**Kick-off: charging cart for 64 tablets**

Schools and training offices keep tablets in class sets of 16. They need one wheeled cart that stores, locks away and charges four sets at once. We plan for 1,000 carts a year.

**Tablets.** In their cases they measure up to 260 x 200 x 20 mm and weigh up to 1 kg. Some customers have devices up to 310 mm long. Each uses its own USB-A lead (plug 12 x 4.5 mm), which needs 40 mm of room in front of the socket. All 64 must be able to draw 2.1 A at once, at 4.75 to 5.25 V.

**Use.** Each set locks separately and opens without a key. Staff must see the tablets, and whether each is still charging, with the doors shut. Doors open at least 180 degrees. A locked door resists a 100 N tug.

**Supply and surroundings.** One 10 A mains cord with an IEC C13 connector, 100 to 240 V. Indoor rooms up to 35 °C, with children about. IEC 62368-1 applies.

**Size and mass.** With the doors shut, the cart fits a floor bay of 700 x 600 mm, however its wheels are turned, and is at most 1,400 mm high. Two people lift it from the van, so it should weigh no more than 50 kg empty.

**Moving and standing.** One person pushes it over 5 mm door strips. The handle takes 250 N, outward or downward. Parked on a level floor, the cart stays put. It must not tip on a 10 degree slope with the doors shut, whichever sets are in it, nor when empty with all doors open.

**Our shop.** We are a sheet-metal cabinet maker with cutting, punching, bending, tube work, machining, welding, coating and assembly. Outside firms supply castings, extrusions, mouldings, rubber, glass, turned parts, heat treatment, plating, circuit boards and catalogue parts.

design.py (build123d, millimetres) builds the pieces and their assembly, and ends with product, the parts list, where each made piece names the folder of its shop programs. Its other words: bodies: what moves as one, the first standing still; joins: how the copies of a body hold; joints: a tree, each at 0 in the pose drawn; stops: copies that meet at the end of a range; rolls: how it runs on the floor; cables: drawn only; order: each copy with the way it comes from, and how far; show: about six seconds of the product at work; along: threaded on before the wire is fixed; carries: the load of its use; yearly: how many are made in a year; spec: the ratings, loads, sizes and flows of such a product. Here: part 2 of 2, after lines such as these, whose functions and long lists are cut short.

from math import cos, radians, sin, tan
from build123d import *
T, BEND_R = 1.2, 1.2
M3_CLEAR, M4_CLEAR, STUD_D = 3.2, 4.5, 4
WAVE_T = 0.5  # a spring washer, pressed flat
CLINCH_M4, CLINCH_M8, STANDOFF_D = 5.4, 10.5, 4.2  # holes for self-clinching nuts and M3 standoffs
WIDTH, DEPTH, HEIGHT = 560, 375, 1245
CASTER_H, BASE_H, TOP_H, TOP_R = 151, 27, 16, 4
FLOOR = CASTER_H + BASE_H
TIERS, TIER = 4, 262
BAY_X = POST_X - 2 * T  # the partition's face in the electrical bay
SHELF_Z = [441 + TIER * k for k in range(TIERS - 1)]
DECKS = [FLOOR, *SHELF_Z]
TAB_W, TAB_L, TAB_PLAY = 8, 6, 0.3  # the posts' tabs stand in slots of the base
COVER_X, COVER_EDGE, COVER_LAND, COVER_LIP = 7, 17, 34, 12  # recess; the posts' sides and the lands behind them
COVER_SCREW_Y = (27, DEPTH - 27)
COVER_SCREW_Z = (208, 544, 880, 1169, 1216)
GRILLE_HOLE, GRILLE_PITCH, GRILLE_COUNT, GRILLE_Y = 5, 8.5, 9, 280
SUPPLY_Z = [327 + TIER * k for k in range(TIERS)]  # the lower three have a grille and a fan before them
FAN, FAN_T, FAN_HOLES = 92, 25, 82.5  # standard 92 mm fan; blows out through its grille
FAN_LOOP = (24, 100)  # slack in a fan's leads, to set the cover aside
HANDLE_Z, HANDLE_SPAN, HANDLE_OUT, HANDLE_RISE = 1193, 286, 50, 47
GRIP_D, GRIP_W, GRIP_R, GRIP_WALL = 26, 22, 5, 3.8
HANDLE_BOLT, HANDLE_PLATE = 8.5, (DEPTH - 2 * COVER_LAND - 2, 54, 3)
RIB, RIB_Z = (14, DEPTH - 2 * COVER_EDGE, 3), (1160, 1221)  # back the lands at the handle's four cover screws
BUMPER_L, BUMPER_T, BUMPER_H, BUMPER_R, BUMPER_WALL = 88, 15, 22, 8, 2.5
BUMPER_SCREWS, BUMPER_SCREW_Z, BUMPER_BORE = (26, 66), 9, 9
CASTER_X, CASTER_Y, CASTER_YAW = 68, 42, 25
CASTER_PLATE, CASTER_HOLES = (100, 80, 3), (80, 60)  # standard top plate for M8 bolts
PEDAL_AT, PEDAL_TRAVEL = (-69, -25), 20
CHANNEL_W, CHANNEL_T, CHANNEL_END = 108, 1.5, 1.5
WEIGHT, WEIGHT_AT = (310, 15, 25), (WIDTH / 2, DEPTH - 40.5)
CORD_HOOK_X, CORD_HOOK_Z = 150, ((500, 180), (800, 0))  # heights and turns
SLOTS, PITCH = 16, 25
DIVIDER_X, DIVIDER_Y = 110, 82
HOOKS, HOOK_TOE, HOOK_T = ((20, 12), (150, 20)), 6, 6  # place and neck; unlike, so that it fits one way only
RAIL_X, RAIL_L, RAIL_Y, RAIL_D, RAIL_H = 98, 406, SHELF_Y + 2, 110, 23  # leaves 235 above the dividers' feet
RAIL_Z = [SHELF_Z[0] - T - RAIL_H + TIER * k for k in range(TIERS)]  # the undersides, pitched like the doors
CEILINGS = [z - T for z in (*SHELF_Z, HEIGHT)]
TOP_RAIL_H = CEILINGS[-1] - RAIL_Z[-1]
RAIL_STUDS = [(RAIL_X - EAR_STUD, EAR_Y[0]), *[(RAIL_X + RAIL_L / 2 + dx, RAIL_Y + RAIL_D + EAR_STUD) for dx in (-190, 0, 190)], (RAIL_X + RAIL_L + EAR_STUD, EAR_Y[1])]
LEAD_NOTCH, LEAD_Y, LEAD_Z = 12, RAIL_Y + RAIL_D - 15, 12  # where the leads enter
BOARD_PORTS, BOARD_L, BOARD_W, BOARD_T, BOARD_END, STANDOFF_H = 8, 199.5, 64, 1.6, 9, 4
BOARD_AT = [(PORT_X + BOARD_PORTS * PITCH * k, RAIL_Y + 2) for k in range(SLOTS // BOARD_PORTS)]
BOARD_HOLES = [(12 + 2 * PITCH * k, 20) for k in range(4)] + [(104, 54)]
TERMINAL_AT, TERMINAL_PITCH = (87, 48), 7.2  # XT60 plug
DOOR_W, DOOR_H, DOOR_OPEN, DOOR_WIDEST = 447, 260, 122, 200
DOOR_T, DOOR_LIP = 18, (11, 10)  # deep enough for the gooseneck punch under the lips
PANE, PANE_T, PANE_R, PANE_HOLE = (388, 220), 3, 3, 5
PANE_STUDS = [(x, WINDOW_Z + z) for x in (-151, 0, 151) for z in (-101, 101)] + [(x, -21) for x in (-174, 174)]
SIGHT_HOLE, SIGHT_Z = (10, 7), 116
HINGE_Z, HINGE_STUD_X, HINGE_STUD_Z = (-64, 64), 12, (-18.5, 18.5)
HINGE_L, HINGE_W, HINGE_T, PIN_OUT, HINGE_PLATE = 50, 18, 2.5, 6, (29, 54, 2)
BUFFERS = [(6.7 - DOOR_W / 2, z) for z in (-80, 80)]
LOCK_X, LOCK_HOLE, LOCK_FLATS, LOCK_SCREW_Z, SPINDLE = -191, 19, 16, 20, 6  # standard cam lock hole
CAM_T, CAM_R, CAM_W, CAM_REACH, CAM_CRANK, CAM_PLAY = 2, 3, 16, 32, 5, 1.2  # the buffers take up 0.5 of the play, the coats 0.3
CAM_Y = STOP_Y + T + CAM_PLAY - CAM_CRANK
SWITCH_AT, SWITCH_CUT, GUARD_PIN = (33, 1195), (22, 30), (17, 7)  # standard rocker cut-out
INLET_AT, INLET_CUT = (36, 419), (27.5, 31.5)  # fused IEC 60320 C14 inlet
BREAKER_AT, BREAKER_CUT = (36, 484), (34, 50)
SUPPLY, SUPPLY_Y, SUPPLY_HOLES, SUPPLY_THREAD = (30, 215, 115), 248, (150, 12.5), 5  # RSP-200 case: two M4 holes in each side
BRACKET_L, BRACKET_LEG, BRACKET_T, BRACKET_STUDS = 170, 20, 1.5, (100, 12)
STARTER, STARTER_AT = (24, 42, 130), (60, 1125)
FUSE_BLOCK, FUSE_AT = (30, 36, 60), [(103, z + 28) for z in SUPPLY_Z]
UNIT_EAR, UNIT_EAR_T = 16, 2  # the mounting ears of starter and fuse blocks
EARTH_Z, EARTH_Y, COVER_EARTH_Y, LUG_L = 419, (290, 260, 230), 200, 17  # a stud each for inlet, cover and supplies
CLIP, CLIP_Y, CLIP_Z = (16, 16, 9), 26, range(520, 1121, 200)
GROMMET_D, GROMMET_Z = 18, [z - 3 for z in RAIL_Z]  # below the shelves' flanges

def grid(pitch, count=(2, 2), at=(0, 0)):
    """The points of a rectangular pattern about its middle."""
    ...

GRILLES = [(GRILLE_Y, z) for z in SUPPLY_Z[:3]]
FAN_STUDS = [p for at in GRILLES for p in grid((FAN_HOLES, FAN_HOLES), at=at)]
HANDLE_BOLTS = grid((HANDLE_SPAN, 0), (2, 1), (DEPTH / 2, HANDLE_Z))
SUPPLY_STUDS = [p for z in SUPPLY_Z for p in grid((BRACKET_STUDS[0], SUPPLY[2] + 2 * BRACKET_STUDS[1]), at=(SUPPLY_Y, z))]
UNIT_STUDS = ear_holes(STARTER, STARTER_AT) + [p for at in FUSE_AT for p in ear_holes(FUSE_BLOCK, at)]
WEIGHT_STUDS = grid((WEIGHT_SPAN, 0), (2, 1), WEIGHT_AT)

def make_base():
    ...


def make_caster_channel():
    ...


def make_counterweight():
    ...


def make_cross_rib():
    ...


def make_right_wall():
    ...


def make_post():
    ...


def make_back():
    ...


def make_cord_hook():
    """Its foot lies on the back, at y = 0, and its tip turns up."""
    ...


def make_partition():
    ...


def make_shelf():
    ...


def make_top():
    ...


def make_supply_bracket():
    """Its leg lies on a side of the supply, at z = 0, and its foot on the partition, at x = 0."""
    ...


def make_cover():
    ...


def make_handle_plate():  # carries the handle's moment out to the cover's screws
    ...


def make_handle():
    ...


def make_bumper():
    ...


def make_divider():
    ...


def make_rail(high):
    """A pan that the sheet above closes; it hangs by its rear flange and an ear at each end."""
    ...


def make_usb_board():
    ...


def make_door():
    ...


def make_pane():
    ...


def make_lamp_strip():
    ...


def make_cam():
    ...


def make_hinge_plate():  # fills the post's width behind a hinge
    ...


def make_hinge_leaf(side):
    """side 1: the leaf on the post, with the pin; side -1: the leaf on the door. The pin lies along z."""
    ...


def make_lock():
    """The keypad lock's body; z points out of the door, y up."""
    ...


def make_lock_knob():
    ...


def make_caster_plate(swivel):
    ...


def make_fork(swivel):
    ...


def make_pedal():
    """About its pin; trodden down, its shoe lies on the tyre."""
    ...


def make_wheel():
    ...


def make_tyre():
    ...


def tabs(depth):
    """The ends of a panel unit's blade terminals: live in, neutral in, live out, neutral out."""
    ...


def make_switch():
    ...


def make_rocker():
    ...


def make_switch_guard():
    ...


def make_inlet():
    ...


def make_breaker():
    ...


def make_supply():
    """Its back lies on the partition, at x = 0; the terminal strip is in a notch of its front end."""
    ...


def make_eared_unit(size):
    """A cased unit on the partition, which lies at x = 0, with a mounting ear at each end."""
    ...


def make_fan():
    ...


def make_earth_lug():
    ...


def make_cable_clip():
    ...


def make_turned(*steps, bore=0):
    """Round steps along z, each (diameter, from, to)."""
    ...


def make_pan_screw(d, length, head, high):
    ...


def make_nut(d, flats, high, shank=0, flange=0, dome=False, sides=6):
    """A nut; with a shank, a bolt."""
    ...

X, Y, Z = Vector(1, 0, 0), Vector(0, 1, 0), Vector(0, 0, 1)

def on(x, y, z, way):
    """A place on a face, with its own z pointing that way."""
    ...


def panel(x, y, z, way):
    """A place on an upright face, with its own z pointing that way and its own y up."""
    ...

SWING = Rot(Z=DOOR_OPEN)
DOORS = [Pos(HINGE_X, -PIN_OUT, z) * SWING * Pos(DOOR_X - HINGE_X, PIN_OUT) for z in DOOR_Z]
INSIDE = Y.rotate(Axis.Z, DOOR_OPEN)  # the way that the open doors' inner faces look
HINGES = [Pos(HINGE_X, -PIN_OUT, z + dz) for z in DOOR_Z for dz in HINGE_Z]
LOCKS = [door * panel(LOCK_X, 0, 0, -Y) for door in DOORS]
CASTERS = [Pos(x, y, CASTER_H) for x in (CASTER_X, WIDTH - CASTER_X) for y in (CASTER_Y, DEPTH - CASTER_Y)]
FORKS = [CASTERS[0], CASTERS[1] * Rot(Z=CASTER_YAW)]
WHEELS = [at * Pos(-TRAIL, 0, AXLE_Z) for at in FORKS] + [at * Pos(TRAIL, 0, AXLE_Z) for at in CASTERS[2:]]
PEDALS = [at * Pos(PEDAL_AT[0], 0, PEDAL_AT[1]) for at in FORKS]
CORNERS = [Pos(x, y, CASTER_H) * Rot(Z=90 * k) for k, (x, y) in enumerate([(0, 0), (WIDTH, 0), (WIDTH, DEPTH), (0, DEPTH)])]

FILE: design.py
BUMPER_HOLES = [at * on(*(along * s + Z * BUMPER_SCREW_Z), way) for at in CORNERS for along, way in ((X, -Y), (Y, -X)) for s in BUMPER_SCREWS]

EARTHS = [panel(BAY_X, y, EARTH_Z, -X) for y in EARTH_Y] + [panel(COVER_X + T, COVER_EARTH_Y, EARTH_Z, X)]
BOARDS = [Pos(x, y, z + STANDOFF_H) for z in RAIL_Z for x, y in BOARD_AT]
BRACKETS = [Pos(BAY_X, SUPPLY_Y, z) * Rot(X=turn) * Pos(0, 0, SUPPLY[2] / 2) for z in SUPPLY_Z for turn in (0, 180)]
SWITCH = panel(SWITCH_AT[0], 0, SWITCH_AT[1], -Y)
INLET = panel(INLET_AT[0], DEPTH, INLET_AT[1], Y)
BREAKER = panel(BREAKER_AT[0], DEPTH, BREAKER_AT[1], Y)

if __name__ == "__main__":
    channel, shelf, bumper, divider, rail, board = make_caster_channel(), make_shelf(), make_bumper(), make_divider(), make_rail(RAIL_H), make_usb_board()
    door, pane, strip, cam, lock, knob = make_door(), make_pane(), make_lamp_strip(), make_cam(), make_lock(), make_lock_knob()
    post_leaf, door_leaf, hinge_plate, rib = make_hinge_leaf(1), make_hinge_leaf(-1), make_hinge_plate(), make_cross_rib()
    fan, lug, clip, cord_hook = make_fan(), make_earth_lug(), make_cable_clip(), make_cord_hook()
    plate, swivel, rigid, pedal, wheel, tyre = make_caster_plate(True), make_fork(True), make_fork(False), make_pedal(), make_wheel(), make_tyre()
    supply, bracket, fuse_block = make_supply(), make_supply_bracket(), make_eared_unit(FUSE_BLOCK)
    stud, bay_stud, fan_stud, long_stud, standoff = *(make_turned((STUD_D, 0, length)) for length in (8, 10, 30, 35)), make_turned((STANDOFF_D, 0, STANDOFF_H), bore=3)
    clinch4, clinch8 = make_turned((CLINCH_M4, -0.9, 0), (7.9, 0, 2), bore=4), make_turned((CLINCH_M8, -1.4, 0), (12.7, 0, 5.5), bore=8)
    washer4, buffer = make_turned((9, 0, 0.8), bore=4.3), make_turned((8, -3, 0))
    wave4, wave8 = (make_turned((d, 0, WAVE_T), bore=bore) for d, bore in ((9, 4.3), (16, 8.4)))
    grommet = make_turned((22, -2, 0), (GROMMET_D, 0, T), (22, T, T + 2), bore=11)
    screw3, screw4 = make_pan_screw(3, 5, 5.6, 2.4), make_pan_screw(4, 6, 8, 3.1)
    caster_bolt, handle_bolt = make_nut(8, 13, 5.3, shank=12), make_nut(8, 13, 5.3, shank=16)
    thin_nut, square_nut, lock_nut = make_nut(4, 7, 2), make_nut(8, 13, 6.5, sides=4), make_nut(LOCK_HOLE, 22, 4)
    dome_nut, flange_nut = make_nut(4, 7, 3.2, dome=True), make_nut(4, 7, 4.5, flange=11)
    assembly = Compound(children=[
        Pos(0, 0, FLOOR) * make_base(),  # Base-1
        *[Pos(x, 0, CASTER_H) * channel for x in (CASTER_X, WIDTH - CASTER_X)],  # Caster channel
        Location() * make_right_wall(),  # Right wall-1
        Location() * make_partition(),  # Partition-1
        *[Pos(0, 0, z) * shelf for z in SHELF_Z],  # Shelf
        Location() * make_back(),  # Back-1
        *[Pos(CORD_HOOK_X, DEPTH, z) * Rot(Y=turn) * cord_hook for z, turn in CORD_HOOK_Z],  # Cord hook
        Location() * make_post(),  # Post-1
        *[Pos(COVER_X + 2 * T, COVER_EDGE, z) * rib for z in RIB_Z],  # Cross rib
        Pos(0, 0, HEIGHT) * make_top(),  # Top-1
        Pos(*WEIGHT_AT, FLOOR - T) * make_counterweight(),  # Counterweight-1
        *[on(x, y, FLOOR, -Z) * long_stud for x, y in WEIGHT_STUDS],  # Weight stud
        *[on(x, y, FLOOR - T - WEIGHT[2], -Z) * flange_nut for x, y in WEIGHT_STUDS],  # Weight nut
        *[at * Pos(x, y, CHANNEL_T) * clinch8 for at in CASTERS for x, y in grid(CASTER_HOLES)],  # Caster nut
        *[at * on(x, y, -CASTER_PLATE[2], -Z) * caster_bolt for at in CASTERS for x, y in grid(CASTER_HOLES)],  # Caster bolt
        *[at * plate for at in CASTERS[:2]],  # Swivel plate
        *[at * swivel for at in FORKS],  # Swivel fork
        *[at * pedal for at in PEDALS],  # Brake pedal
        *[at * rigid for at in CASTERS[2:]],  # Rigid fork
        *[at * wheel for at in WHEELS],  # Wheel
        *[at * tyre for at in WHEELS],  # Tyre
        *[at * bumper for at in CORNERS],  # Bumper
        *[at * on(0, 0, -T, -Z) * clinch4 for at in BUMPER_HOLES],  # Bumper nut
        *[at * Pos(0, 0, BUMPER_WALL) * screw4 for at in BUMPER_HOLES],  # Bumper screw
        *[Pos(DIVIDER_X + PITCH * i, DIVIDER_Y, z) * divider for z in DECKS for i in range(SLOTS + 1)],  # Divider
        *[Pos(0, 0, z) * rail for z in RAIL_Z[:-1]],  # Port rail
        Pos(0, 0, RAIL_Z[-1]) * make_rail(TOP_RAIL_H),  # Top rail-1
        *[on(x, y, z + T, -Z) * stud for z in CEILINGS for x, y in RAIL_STUDS],  # Rail stud
        *[on(x, y, z - T, -Z) * flange_nut for z in CEILINGS for x, y in RAIL_STUDS],  # Rail nut
        *[at * board for at in BOARDS],  # USB board
        *[at * Pos(x, y, -STANDOFF_H) * standoff for at in BOARDS for x, y in BOARD_HOLES],  # Standoff
        *[at * Pos(x, y, BOARD_T) * screw3 for at in BOARDS for x, y in BOARD_HOLES],  # Board screw
        *[on(BAY_X, LEAD_Y, z, X) * grommet for z in GROMMET_Z],  # Grommet
        *[Pos(BAY_X, SUPPLY_Y, z) * supply for z in SUPPLY_Z],  # Power supply
        *[at * bracket for at in BRACKETS],  # Supply bracket
        *[at * Pos(-SUPPLY_HOLES[1], way * SUPPLY_HOLES[0] / 2, BRACKET_T) * screw4 for at in BRACKETS for way in (-1, 1)],  # Supply screw
        Pos(BAY_X, *STARTER_AT) * make_eared_unit(STARTER),  # Soft starter-1
        *[Pos(BAY_X, y, z) * fuse_block for y, z in FUSE_AT],  # Fuse block
        *[on(BAY_X + T, y, z, -X) * bay_stud for y, z in SUPPLY_STUDS + UNIT_STUDS],  # Bay stud
        *[on(BAY_X - t, y, z, -X) * flange_nut for studs, t in ((SUPPLY_STUDS, BRACKET_T), (UNIT_STUDS, UNIT_EAR_T)) for y, z in studs],  # Bay nut
        *[at * Pos(0, 0, -T) * stud for at in EARTHS],  # Earth stud
        *[at * lug for at in EARTHS],  # Earth lug
        *[at * Pos(0, 0, 0.8) * flange_nut for at in EARTHS],  # Earth nut
        *[panel(BAY_X, CLIP_Y, z, -X) * clip for z in CLIP_Z],  # Cable clip
        INLET * make_inlet(),  # Mains inlet-1
        BREAKER * make_breaker(),  # Leakage breaker-1
        SWITCH * make_switch(),  # Switch-1
        SWITCH * make_rocker(),  # Switch rocker-1
        SWITCH * make_switch_guard(),  # Switch guard-1
        Pos(COVER_X, 0, 0) * make_cover(),  # Service cover-1
        *[on(COVER_X + 2 * T, y, z, X) * clinch4 for y in COVER_SCREW_Y for z in COVER_SCREW_Z],  # Cover nut
        *[on(COVER_X, y, z, -X) * screw4 for y in COVER_SCREW_Y for z in COVER_SCREW_Z],  # Cover screw
        *[panel(COVER_X + T, y, z, X) * fan for y, z in GRILLES],  # Fan
        *[on(COVER_X, y, z, X) * fan_stud for y, z in FAN_STUDS],  # Fan stud
        *[on(COVER_X + T + FAN_T, y, z, X) * wave4 for y, z in FAN_STUDS],  # Fan washer
        *[on(COVER_X + T + FAN_T + WAVE_T, y, z, X) * thin_nut for y, z in FAN_STUDS],  # Fan nut
        panel(COVER_X + T, DEPTH / 2, HANDLE_Z, X) * make_handle_plate(),  # Handle plate-1
        Pos(COVER_X, DEPTH / 2, HANDLE_Z) * make_handle(),  # Handle-1
        *[panel(COVER_X - GRIP_WALL - 0.35, y, z, -X) * square_nut for y, z in HANDLE_BOLTS],  # Handle nut
        *[on(COVER_X + T + HANDLE_PLATE[2], y, z, X) * wave8 for y, z in HANDLE_BOLTS],  # Handle washer
        *[on(COVER_X + T + HANDLE_PLATE[2] + WAVE_T, y, z, X) * handle_bolt for y, z in HANDLE_BOLTS],  # Handle bolt
        *[at * post_leaf for at in HINGES],  # Post leaf
        *[at * SWING * door_leaf for at in HINGES],  # Door leaf
        *[at * panel(0, PIN_OUT + T + HINGE_PLATE[2], 0, -Y) * hinge_plate for at in HINGES],  # Hinge plate
        *[at * on(HINGE_STUD_X, PIN_OUT + T + HINGE_PLATE[2], z, Y) * flange_nut for at in HINGES for z in HINGE_STUD_Z],  # Post nut
        *[at * SWING * on(-HINGE_STUD_X, PIN_OUT + T, z, Y) * flange_nut for at in HINGES for z in HINGE_STUD_Z],  # Door nut
        *[at * door for at in DOORS],  # Door
        *[at * Pos(0, T, 0) * pane for at in DOORS],  # Pane

        *[at * panel(0, 0, SIGHT_Z, -Y) * strip for at in DOORS],  # Lamp strip
        *[at * on(x, 0, z, Y) * stud for at in DOORS for x, z in PANE_STUDS],  # Pane stud
        *[at * on(x, T + PANE_T, z, Y) * wave4 for at in DOORS for x, z in PANE_STUDS],  # Pane washer
        *[at * on(x, T + PANE_T + WAVE_T, z, Y) * dome_nut for at in DOORS for x, z in PANE_STUDS],  # Pane nut
        *[at * on(x, DOOR_T, z, -Y) * buffer for at in DOORS for x, z in BUFFERS],  # Buffer
        *[at * lock for at in LOCKS],  # Lock
        *[at * knob for at in LOCKS],  # Lock knob
        *[at * panel(LOCK_X, T, 0, Y) * lock_nut for at in DOORS],  # Lock nut
        *[at * on(LOCK_X, T, LOCK_SCREW_Z, Y) * screw4 for at in DOORS],  # Lock screw
        *[at * Pos(LOCK_X, CAM_Y, 0) * cam for at in DOORS],  # Cam
        *[at * on(LOCK_X, CAM_Y + CAM_T, 0, Y) * washer4 for at in DOORS],  # Cam washer
        *[at * on(LOCK_X, CAM_Y + CAM_T + 0.8, 0, Y) * wave4 for at in DOORS],  # Cam spring washer
        *[at * on(LOCK_X, CAM_Y + CAM_T + 0.8 + WAVE_T, 0, Y) * screw4 for at in DOORS],  # Cam screw
    ])


# ---------------------------------------------------------------- product
def some(name, count=1, lot=0):
    """The names of one lot of copies."""
    return [f"{name}-{lot * count + i + 1}" for i in range(count)]


def put(copies, *path):
    return {"put": copies, "path": [list(move) for move in path]}


def hinge(name, parent, at, axis, **more):
    return {"name": name, "type": "hinge", "on": parent, "moves": name, "at": list(at), "axis": list(axis), **more}


def thread(male, d, pitch, start, end):
    return {"male": male, "d": d, "pitch": pitch, "from": list(start), "to": list(end)}

def wire(colour, d, *corners):
    """A wire that is laid in straight runs, with a round bend at each corner."""
    points, through = [Vector(p) for p in corners], []
    for k, (a, b) in enumerate(zip(points, points[1:])):
        way, bend = (b - a).normalized(), min(8, (b - a).length / 3)
        through += [["body", list(p), list(way)] for p in (a + way * bend * (k > 0), b - way * bend * (k < len(points) - 2))]
    return {"d": d, "finish": f"{colour} plastic", "through": through}


def harness():
    """Inlet, breaker, switch and soft starter in series, then the supplies. Each supply feeds its fuse block by two pairs, and that two boards and a fan.
    Body, cover and supplies are earthed; doors and rails lie behind the earthed partition and meet only 5 V."""
    wires = []
    x, y = BAY_X - SUPPLY[0] / 2 - 3, SUPPLY_Y - SUPPLY[1] / 2 + 8  # the supplies' terminal strips
    for pole, colour in enumerate(("brown", "blue")):
        inlet, breaker, tripped, switch, switched = ((at * Pos(tabs(depth)[pole + out])).position for at, depth, out in ((INLET, 24, 0), (BREAKER, 45, 0), (BREAKER, 45, 2), (SWITCH, 20, 0), (SWITCH, 20, 2)))
        top, foot = (Vector(BAY_X - STARTER[0] + 5, STARTER_AT[0] + 6 - 12 * pole, STARTER_AT[1] + way * STARTER[2] / 2) for way in (1, -1))
        riser, level, low = Vector(BAY_X - CLIP[2] / 2, CLIP_Y - 2 + 4 * pole), tripped.Z + 4 * pole, foot.Z - 12 - 6 * pole
        ends = [(x, y, z - 42 + 9 * pole) for z in SUPPLY_Z]
        wires += [wire(colour, 3, inlet, (inlet.X, 305, inlet.Z), (breaker.X, 305, breaker.Z), breaker),
                  wire(colour, 3, tripped, (tripped.X, 300, tripped.Z), (60, 270, level), (60, 55, level), riser + Z * level, riser + Z * (switch.Z - 25), (switch.X, 40, switch.Z), switch),
                  wire(colour, 3, switched, (switched.X, top.Y + 20, switched.Z), top + Z * 25, top),
                  wire(colour, 3, foot, (foot.X, foot.Y, low), (x, 124 + 6 * pole, low), (x, 124 + 6 * pole, ends[-1][2]), ends[-1])]
        wires += [wire(colour, 3, a, (36, 68 + 6 * pole, a[2]), (36, 68 + 6 * pole, b[2]), b) for a, b in zip(ends, ends[1:])]
    mains, bond, units, cover = ((at * Pos(0, LUG_L, 2.2)).position for at in EARTHS)
    pin, level = (INLET * Pos(tabs(24)[2])).position, units.Z + 12
    earths = [(x, y, z - 24) for z in SUPPLY_Z]
    wires += [wire("green", 3, pin, pin - Y * 25, mains + Z * 12, mains),
              wire("green", 3, units, units + Z * 12, (x, 76, level), (x, 76, earths[0][2]), earths[0]),
              wire("green", 3, bond, bond + Z * 12, (50, bond.Y, level + 23), (40, 110, level + 23), (25, 110, level + 23), cover + Z * 35, cover)]  # slack to set the cover aside
    wires += [wire("green", 3, a, (36, 80, a[2]), (36, 80, b[2]), b) for a, b in zip(earths, earths[1:])]
    for k, (middle, z) in enumerate(FUSE_AT):
        side = Vector(x, middle + FUSE_BLOCK[1] / 2, z)  # of the fuse block, toward the supply
        for pole, colour in enumerate(("red", "black")):
            feeds = [side + Z * (14 - 18 * pole - 9 * j) for j in range(2)]  # each on a terminal screw of its own
            wires += [wire(colour, 4, (x, y, feed.Z), feed) for feed in feeds]
            for j, at in enumerate(BOARDS[2 * k:2 * k + 2]):
                start, lane = side + (10 * pole + 5 * j - 9, -6, FUSE_BLOCK[2] / 2), Vector(0, LEAD_Y + 2.2 - 4.4 * pole, GROMMET_Z[k] - 2.2 + 4.4 * j)
                inside = lane + Z * (RAIL_Z[k] + LEAD_Z - GROMMET_Z[k])
                end = (at * Pos(TERMINAL_AT[0] + TERMINAL_PITCH * (0.5 - pole), TERMINAL_AT[1], BOARD_T + 4)).position
                wires.append(wire(colour, 4, start, (start.X, start.Y, lane.Z), lane + X * start.X, lane + X * (BAY_X + 12), inside + X * (RAIL_X - 6), inside + X * end.X, end))
            if k < len(GRILLES):
                start = side - Z * (18 + 6 * pole)
                fan = Vector(COVER_X + T + FAN_T / 2 + 3 * pole, GRILLE_Y - FAN / 2, start.Z)
                loop, across, down = Vector(fan.X, start.Y + 10, fan.Z), Y * FAN_LOOP[0], Z * -FAN_LOOP[1]
                wires.append(wire(colour, 1.5, start, start + Y * 10, loop, loop + down, loop + down + across, loop + across, fan))
    return wires


PAINT, STEEL, ZINC = "#2d2f3b paint", "steel DC01", "zinc steel"
CASTER = {"bought": "caster 127 x 32, 100 kg, top plate 100 x 80", "material": "steel", "finish": ZINC}
ROCKER = {"bought": "lit two-pole rocker switch 250 V 16 A with splash guard", "material": "PC"}
LOCK = {"bought": "battery keypad cam lock, 19 mm barrel, quarter turn", "material": "zinc", "finish": "chrome"}
BUTT = {"bought": "stud hinge 36 x 50, raised pin, 200 degrees", "material": "steel", "finish": "black paint"}
FLANGE_NUT = {"bought": "serrated flange nut M4", "material": "steel", "finish": ZINC, "threads": [thread(False, 4, 0.7, (0, 0, 0), (0, 0, 4.5))]}
TIER_LOT = range(TIERS)
RAILS = [*some("Port rail", TIERS - 1), "Top rail-1"]
BAY_STUDS = len(SUPPLY_STUDS + UNIT_STUDS)
DOOR_LOT = (("Door", 1), ("Lamp strip", 1), ("Pane", 1), ("Pane stud", 8), ("Pane washer", 8), ("Pane nut", 8), ("Buffer", 2), ("Lock", 1), ("Lock nut", 1), ("Lock screw", 1), ("Door leaf", 2), ("Door nut", 4))
CLINCHED = {"Base-1": some("Bumper nut", 16) + some("Weight stud", 2), "Caster channel-1": some("Caster nut", 8), "Caster channel-2": some("Caster nut", 8, 1),
            "Post-1": some("Cover nut", 5), "Back-1": some("Cover nut", 5, 1), "Partition-1": some("Earth stud", 3) + some("Bay stud", BAY_STUDS), "Service cover-1": some("Fan stud", 12) + ["Earth stud-4"],
            **{sheet: some("Rail stud", 5, k) for k, sheet in enumerate([*some("Shelf", 3), "Top-1"])},
            **{rail: some("Standoff", 10, k) for k, rail in enumerate(RAILS)}, **{f"Door-{k + 1}": some("Pane stud", 8, k) for k in TIER_LOT}}
INWARD = [way for at in CORNERS for way in (at.y_axis.direction, at.x_axis.direction)]  # through each leg of each bumper
UPRIGHTS = ("Right wall-1", "Partition-1", "Back-1", "Post-1")
SHUT = {f"door {k + 1}": -DOOR_OPEN for k in TIER_LOT}


def clinched(sheet, way, *more):
    """A sheet with its nuts or studs pressed in from that side, and what is fitted to it on the bench."""
    return {"group": sheet.lower(), "steps": [{"put": [sheet]}, put(CLINCHED[sheet], way * 35), *more]}


def door_steps(k):
    def fit(name, count=1, way=INSIDE):
        return put(some(name, count, k), way * 40)

    return [clinched(f"Door-{k + 1}", -INSIDE, fit("Pane"), fit("Pane washer", 8), fit("Pane nut", 8), fit("Buffer", 2), fit("Lamp strip", way=-INSIDE),
                     put(some("Lock", 1, k) + some("Lock knob", 1, k), INSIDE * -40),
                     fit("Lock nut"), fit("Lock screw"), fit("Cam"), fit("Cam washer"), fit("Cam spring washer"), fit("Cam screw")),
            put([f"@door-{k + 1}"], INSIDE * 10, Y * -500), fit("Door nut", 4)]


def tier_steps(k):
    boards, nuts, dividers = some("USB board", 2, k), some("Rail nut", 5, k), some("Divider", SLOTS + 1, k)
    unhook = Y * -(HOOK_TOE + 0.5), Z * (HOOK_T + 3)
    return [clinched(RAILS[k], -Z, put(boards, Y * 4, Z * 60), put(some("Board screw", 10, k), Z * 60)),
            put([f"@{RAILS[k].lower()}"], Z * -20, X * -7.5, Y * -52, X * 13, Y * -200),
            put(nuts[:3], Z * -50, X * 20, Y * -200), put(nuts[3:], Z * -50, X * -20, Y * -200),
            put(dividers[-1:], *unhook, X * -20, Y * -400), put(dividers[:-1], *unhook, Y * -400)]


def supply_steps(k):
    """The brackets are screwed on at the bench; the supply then goes on its studs from the bay."""
    steps = [step for j, way in enumerate((Z, -Z)) for step in (put(some("Supply bracket", 1, 2 * k + j), way * 20), put(some("Supply screw", 2, 2 * k + j), way * 30))]
    return [{"group": f"supply {k + 1}", "steps": [{"put": some("Power supply", 1, k)}, *steps]}, put([f"@supply {k + 1}"], X * -10, (0, -16, -32), X * -100)]


product = {
    "name": "64-slot USB charging cart",
    "yearly": 1000,
    "pieces": {
        **{name: {"folder": name.lower().replace(" ", "_"), "material": STEEL, "finish": PAINT}
           for name in ("Base", "Caster channel", "Right wall", "Partition", "Shelf", "Back", "Post", "Cross rib", "Cord hook", "Top", "Service cover", "Handle plate")},
        "Door": {"folder": "door", "material": "aluminium", "finish": PAINT},
        "Port rail": {"folder": "port_rail", "material": STEEL, "finish": "black paint"},
        "Top rail": {"folder": "top_rail", "material": STEEL, "finish": "black paint"},
        "Supply bracket": {"folder": "supply_bracket", "material": STEEL, "finish": ZINC},
        "Lamp strip": {"folder": "lamp_strip", "material": "PC", "finish": "clear"},
        "Cam": {"folder": "cam", "material": "steel C45", "finish": ZINC},
        "Hinge plate": {"folder": "hinge_plate", "material": STEEL, "finish": ZINC},
        "Counterweight": {"folder": "counterweight", "material": "mild steel S235", "finish": ZINC},
        "Pane": {"folder": "pane", "material": "acrylic", "finish": "clear"},
        "Divider": {"folder": "divider", "material": "ABS", "finish": "#3fa9e0 plastic"},
        "Handle": {"folder": "handle", "material": "PA6-GF30", "finish": "#24252c plastic"},
        "Bumper": {"folder": "bumper", "material": "PP", "finish": "#1b1b20 plastic"},
        "USB board": {"folder": "usb_board", "material": "FR4", "finish": "black plastic"},
        "Swivel plate": {**CASTER, "grams": 200}, "Swivel fork": {**CASTER, "grams": 350}, "Brake pedal": {**CASTER, "grams": 60}, "Rigid fork": {**CASTER, "grams": 450},
        "Wheel": {**CASTER, "material": "PP", "finish": "#d3e2f2 plastic", "grams": 200},
        "Tyre": {**CASTER, "material": "TPU", "finish": "#3c3c42 plastic", "grams": 85},
        "Post leaf": {**BUTT, "grams": 28, "threads": [thread(True, 4, 0.7, (HINGE_STUD_X, PIN_OUT, z), (HINGE_STUD_X, PIN_OUT + 8, z)) for z in HINGE_STUD_Z]},
        "Door leaf": {**BUTT, "grams": 22, "threads": [thread(True, 4, 0.7, (-HINGE_STUD_X, PIN_OUT, z), (-HINGE_STUD_X, PIN_OUT + 8, z)) for z in HINGE_STUD_Z]},
        "Lock": {**LOCK, "grams": 130, "threads": [thread(True, LOCK_HOLE, 1, (0, 0, 0), (0, 0, -12)), thread(False, 4, 0.7, (0, LOCK_SCREW_Z, 0), (0, LOCK_SCREW_Z, 8))]},
        "Lock knob": {**LOCK, "grams": 45, "threads": [thread(False, 4, 0.7, (0, 0, 0.1 - CAM_Y - CAM_T), (0, 0, 7 - CAM_Y))]},
        "Lock nut": {"bought": "cam lock nut M19 x 1", "material": "steel", "finish": ZINC, "threads": [thread(False, LOCK_HOLE, 1, (0, 0, 0), (0, 0, 4))]},
        "Switch": {**ROCKER, "finish": "black plastic", "grams": 18}, "Switch rocker": {**ROCKER, "finish": "#2fd0a0 plastic", "grams": 3}, "Switch guard": {**ROCKER, "finish": "clear", "grams": 3},
        "Mains inlet": {"bought": "IEC C14 mains inlet 250 V with 10 A fuse, snap-in", "material": "PA6", "finish": "black plastic", "grams": 20},
        "Leakage breaker": {"bought": "two-pole leakage and overload circuit breaker 250 V 10 A 30 mA, snap-in", "material": "PA6", "finish": "grey plastic", "grams": 120},
        "Soft starter": {"bought": "inrush limiter with bypass relay 100-240 V 16 A", "material": "PC", "finish": "white plastic", "grams": 140},
        "Fuse block": {"bought": "covered blade fuse block 32 V 60 A with return bus, fuses 25 A, 25 A and 1 A", "material": "PA6", "finish": "black plastic", "grams": 60},  # for two boards and a fan
        "Power supply": {"bought": "enclosed power supply 100-240 V to 5 V 40 A 200 W with power-factor correction, overload and overheat cut-out, set to 5.2 V", "material": "aluminium", "finish": "aluminium", "grams": 720,
                         "threads": [thread(False, 4, 0.7, (-SUPPLY_HOLES[1], y, way * SUPPLY[2] / 2), (-SUPPLY_HOLES[1], y, way * (SUPPLY[2] / 2 - SUPPLY_THREAD))) for y, way in grid((SUPPLY_HOLES[0], 2))]},
        "Fan": {"bought": "exhaust fan 92 x 25, 5 V 1.5 W, plug-in lead", "material": "PBT", "finish": "black plastic", "grams": 90},
        "Grommet": {"bought": "cable grommet for an 18 mm hole, 11 mm bore", "material": "rubber", "finish": "black rubber"},
        "Earth lug": {"bought": "crimp ring terminal M4", "material": "copper", "finish": "tin"},
        "Cable clip": {"bought": "self-adhesive cable clip 16 x 16", "material": "PA6", "finish": "black plastic"},
        "Buffer": {"bought": "FOOT 8x3"},
        **dict.fromkeys(("Post nut", "Door nut", "Earth nut", "Rail nut", "Bay nut", "Weight nut"), FLANGE_NUT),
        "Handle nut": {"bought": "square nut M8, DIN 557", "material": "steel", "finish": ZINC, "threads": [thread(False, 8, 1.25, (0, 0, 0), (0, 0, 6.5))]},
        "Caster nut": {"bought": "self-clinching lock nut M8", "material": "steel", "finish": ZINC, "threads": [thread(False, 8, 1.25, (0, 0, -1.4), (0, 0, 5.5))]},
        "Bumper nut": {"bought": "CLINCH M4"}, "Cover nut": {"bought": "CLINCH M4"}, "Standoff": {"bought": "STANDOFF M3x4"},
        **{name: {"bought": f"STUD M4x{length}", "finish": PAINT} for name, length in {"Rail stud": 8, "Pane stud": 8, "Earth stud": 8, "Bay stud": 10, "Fan stud": 30, "Weight stud": 35}.items()},
        **{name: {"bought": size, "finish": ZINC} for name, size in {
            "Caster bolt": "ISO4017 M8x12", "Handle bolt": "ISO4017 M8x16", "Board screw": "ISO7045 M3x5",
            **dict.fromkeys(("Bumper screw", "Cover screw", "Supply screw", "Lock screw", "Cam screw"), "ISO7045 M4x6"),  # these and the board screws have a locking patch
            **dict.fromkeys(("Pane washer", "Fan washer", "Cam spring washer"), "DIN137 M4"), "Handle washer": "DIN137 M8",
            "Cam washer": "ISO7089 M4", "Fan nut": "ISO4035 M4", "Pane nut": "DIN1587 M4"}.items()},
    },
    "bodies": {
        "body": ["Base-1"],
        **{f"door {k + 1}": [copy for name, count in DOOR_LOT for copy in some(name, count, k)] for k in TIER_LOT},
        **{f"lock {k}": [f"Lock knob-{k}", f"Cam-{k}", f"Cam washer-{k}", f"Cam spring washer-{k}", f"Cam screw-{k}"] for k in (1, 2, 3, 4)},
        **{f"swivel {k}": [f"Swivel fork-{k}"] for k in (1, 2)},
        **{f"brake {k}": [f"Brake pedal-{k}"] for k in (1, 2)},
        **{f"wheel {k}": [f"Wheel-{k}", f"Tyre-{k}"] for k in (1, 2, 3, 4)},
        "rocker": ["Switch rocker-1"], "guard": ["Switch guard-1"],
    },
    "joins": [
        *[[part, sheet, "press"] for sheet, parts in CLINCHED.items() for part in parts],  # clinched: the sheet flows into a groove of the shank
        # MIG stitches at the edges, dressed flush outside; spot welds through the lapped flanges
        *[[upright, end, "weld"] for upright in UPRIGHTS for end in ("Base-1", "Top-1")],
        *[[shelf, upright, "weld"] for shelf in some("Shelf", 3) for upright in UPRIGHTS[:3]],
        *[[channel, "Base-1", "weld"] for channel in some("Caster channel", 2)],
        *[[post, rib, "weld"] for rib in some("Cross rib", 2) for post in ("Back-1", "Post-1")],
        *[[hook, "Back-1", "weld"] for hook in some("Cord hook", 2)],
        ["Back-1", "Right wall-1", "weld"], ["Back-1", "Partition-1", "weld"], ["Post-1", "Partition-1", "weld"], ["Handle plate-1", "Service cover-1", "weld"],
        *[[divider, seat, "snap"] for k, seat in enumerate(["Base-1", *some("Shelf", 3)]) for divider in some("Divider", SLOTS + 1, k)],
        *[[buffer, f"Door-{k + 1}", "glue"] for k in TIER_LOT for buffer in some("Buffer", 2, k)],
        *[[f"Lamp strip-{k + 1}", f"Door-{k + 1}", "glue"] for k in TIER_LOT],  # self-adhesive
        *[[clip, "Partition-1", "glue"] for clip in some("Cable clip", 4)],
        *[[grommet, "Partition-1", "snap"] for grommet in some("Grommet", TIERS)],
        ["Switch-1", "Post-1", "snap"], ["Mains inlet-1", "Back-1", "snap"], ["Leakage breaker-1", "Back-1", "snap"],
    ],
    "joints": [
        *[hinge(f"door {k + 1}", "body", HINGES[2 * k].position, Z, range=[-DOOR_OPEN, DOOR_WIDEST - DOOR_OPEN], holds_by="hand") for k in TIER_LOT],
        *[hinge(f"lock {k + 1}", f"door {k + 1}", LOCKS[k].position, -INSIDE, range=[0, 90], holds_by=[f"Lock-{k + 1}", f"Lock knob-{k + 1}"]) for k in TIER_LOT],
        *[hinge(f"swivel {k + 1}", "body", at.position, Z) for k, at in enumerate(FORKS)],
        *[hinge(f"brake {k + 1}", f"swivel {k + 1}", at.position, -at.y_axis.direction, range=[0, PEDAL_TRAVEL], holds_by=[f"Swivel fork-{k + 1}", f"Brake pedal-{k + 1}"]) for k, at in enumerate(PEDALS)],
        *[hinge(f"wheel {k + 1}", f"swivel {k + 1}" if k < 2 else "body", at.position, at.y_axis.direction) for k, at in enumerate(WHEELS)],
        hinge("rocker", "body", SWITCH.position, X, range=[-16, 0], holds_by=["Switch-1", "Switch rocker-1"]),
        hinge("guard", "body", (SWITCH * Pos(0, *GUARD_PIN)).position, -X, range=[0, 100], holds_by="hand"),
    ],
    "stops": [
        *[{"joint": f"door {k + 1}", "at": -DOOR_OPEN, "between": [f"Door-{k + 1}", "Post-1"]} for k in TIER_LOT],  # its two rubber buffers are what meets the post
        *[{"joint": f"door {k + 1}", "at": DOOR_WIDEST - DOOR_OPEN, "between": [f"Lamp strip-{k + 1}", "Right wall-1"]} for k in TIER_LOT],
        *[{"joint": f"brake {k}", "at": PEDAL_TRAVEL, "between": [f"Brake pedal-{k}", f"Tyre-{k}"]} for k in (1, 2)],
    ],
    "rolls": {"along": [1, 0, 0], "wheels": [[f"wheel {k}", f"Tyre-{k}"] for k in (1, 2, 3, 4)]},  # it also steers on its swivels
    "cables": harness(),  # blade receptacles, board and fan plugs and the detachable mains cord are left undrawn

    "order": [
        {"put": ["Base-1"]}, put(some("Weight stud", 2), Z * 40),
        *[put(some("Bumper nut", 2, k), way * 10, Z * -40) for k, way in enumerate(INWARD)],
        *[step for channel in some("Caster channel", 2) for step in (clinched(channel, Z), put([f"@{channel.lower()}"], Z * -40))],
        put(["Right wall-1"], Z * 40),
        clinched("Partition-1", X), put(["@partition-1"], Z * 40),
        *[step for shelf in some("Shelf", 3) for step in (clinched(shelf, Z), put([f"@{shelf.lower()}"], Z * 850))],
        clinched("Back-1", X, put(some("Cord hook", 2), Y * 40)), put(["@back-1"], Z * (TAB_L + 1), Y * 60),
        clinched("Post-1", X), put(["@post-1"], Z * (TAB_L + 1), Y * -60),
        put(some("Cross rib", 2), X * 5, Z * 100),
        clinched("Top-1", Z), put(["@top-1"], Z * 40),  # the welded body is powder coated before the rest goes on
        put(["Counterweight-1"], Z * -40), put(some("Weight nut", 2), Z * -30),
        *[put([f"Swivel plate-{k}", f"Swivel fork-{k}", f"Brake pedal-{k}", f"Wheel-{k}", f"Tyre-{k}"], Z * -40) for k in (1, 2)],
        *[put([f"Rigid fork-{k}", f"Wheel-{k + 2}", f"Tyre-{k + 2}"], Z * -40) for k in (1, 2)],
        put(some("Caster bolt", 16)[0::2], Z * -12.3, Y * -25, Z * -40), put(some("Caster bolt", 16)[1::2], Z * -12.3, Y * 25, Z * -40),
        *[put([f"Bumper-{k + 1}"], (INWARD[2 * k] + INWARD[2 * k + 1]) * -30) for k in range(4)],
        *[put(some("Bumper screw", 2, k), way * -40) for k, way in enumerate(INWARD)],
        put(some("Cable clip", 4), X * -10, Y * 30, X * -100),
        put(some("Grommet", TIERS) + some("Earth lug", 3), X * -100), put(some("Earth nut", 3), X * -100),
        put(["Soft starter-1", *some("Fuse block", TIERS)], X * -10, Z * -50, X * -100),
        *[step for k in TIER_LOT for step in supply_steps(k)], put(some("Bay nut", BAY_STUDS), X * -100),
        put(["Mains inlet-1", "Leakage breaker-1"], Y * 70), put(["Switch-1", "Switch rocker-1", "Switch guard-1"], Y * -40),
        *[put(some("Post leaf", 1, k) + some("Door leaf", 1, k), Y * -30) for k in range(2 * TIERS)],
        put(some("Hinge plate", 8), Y * 25, X * -60, Y * -100), put(some("Post nut", 16), Y * 25, X * -60, Y * -100),
        *[step for k in TIER_LOT for step in tier_steps(k)],
        clinched("Service cover-1", -X, put(["Handle plate-1"], X * 40), put(some("Fan", 3) + ["Earth lug-4"], X * 40),
                 put(some("Fan washer", 12), X * 40), put(some("Fan nut", 12) + ["Earth nut-4"], X * 40),
                 {"group": "handle", "steps": [{"put": ["Handle-1"]}, put(some("Handle nut", 2), Z * -40)]}, put(["@handle"], X * -30),
                 put(some("Handle washer", 2), X * 30), put(some("Handle bolt", 2), X * 30)),
        put(["@service cover-1"], X * -60), put(some("Cover screw", 10), X * -30),
        *[step for k in TIER_LOT for step in door_steps(k)],
    ],
    "show": [
        {"move": SHUT, "seconds": 1.5},
        {"move": {"swivel 2": -CASTER_YAW, **{f"lock {k + 1}": 90 for k in TIER_LOT}}, "seconds": 0.6},
        {"move": {"roll": 250}, "seconds": 1.2},
        {"move": {"brake 1": PEDAL_TRAVEL, "brake 2": PEDAL_TRAVEL, "guard": 100}, "seconds": 0.5},
        {"move": {"rocker": -16}, "seconds": 0.3},
        {"light": True, "seconds": 0.7},
        {"move": {"lock 4": 0, "guard": 0}, "seconds": 0.4},
        {"move": {"door 4": 0}, "seconds": 1},
    ],
    "carries": [{"on": [seat], "newtons": 160} for seat in ["Base-1", *some("Shelf", 3)]],
    "spec": {"size": [None, None, 1251], "volts": 230, "watts": 810, "ip": 20,
             "loads": [{"on": "Handle-1", "newtons": 250, "way": way, "at": [COVER_X - HANDLE_OUT, DEPTH / 2, HANDLE_Z + HANDLE_RISE]} for way in ([-1, 0, 0], [0, 0, -1])]},
}
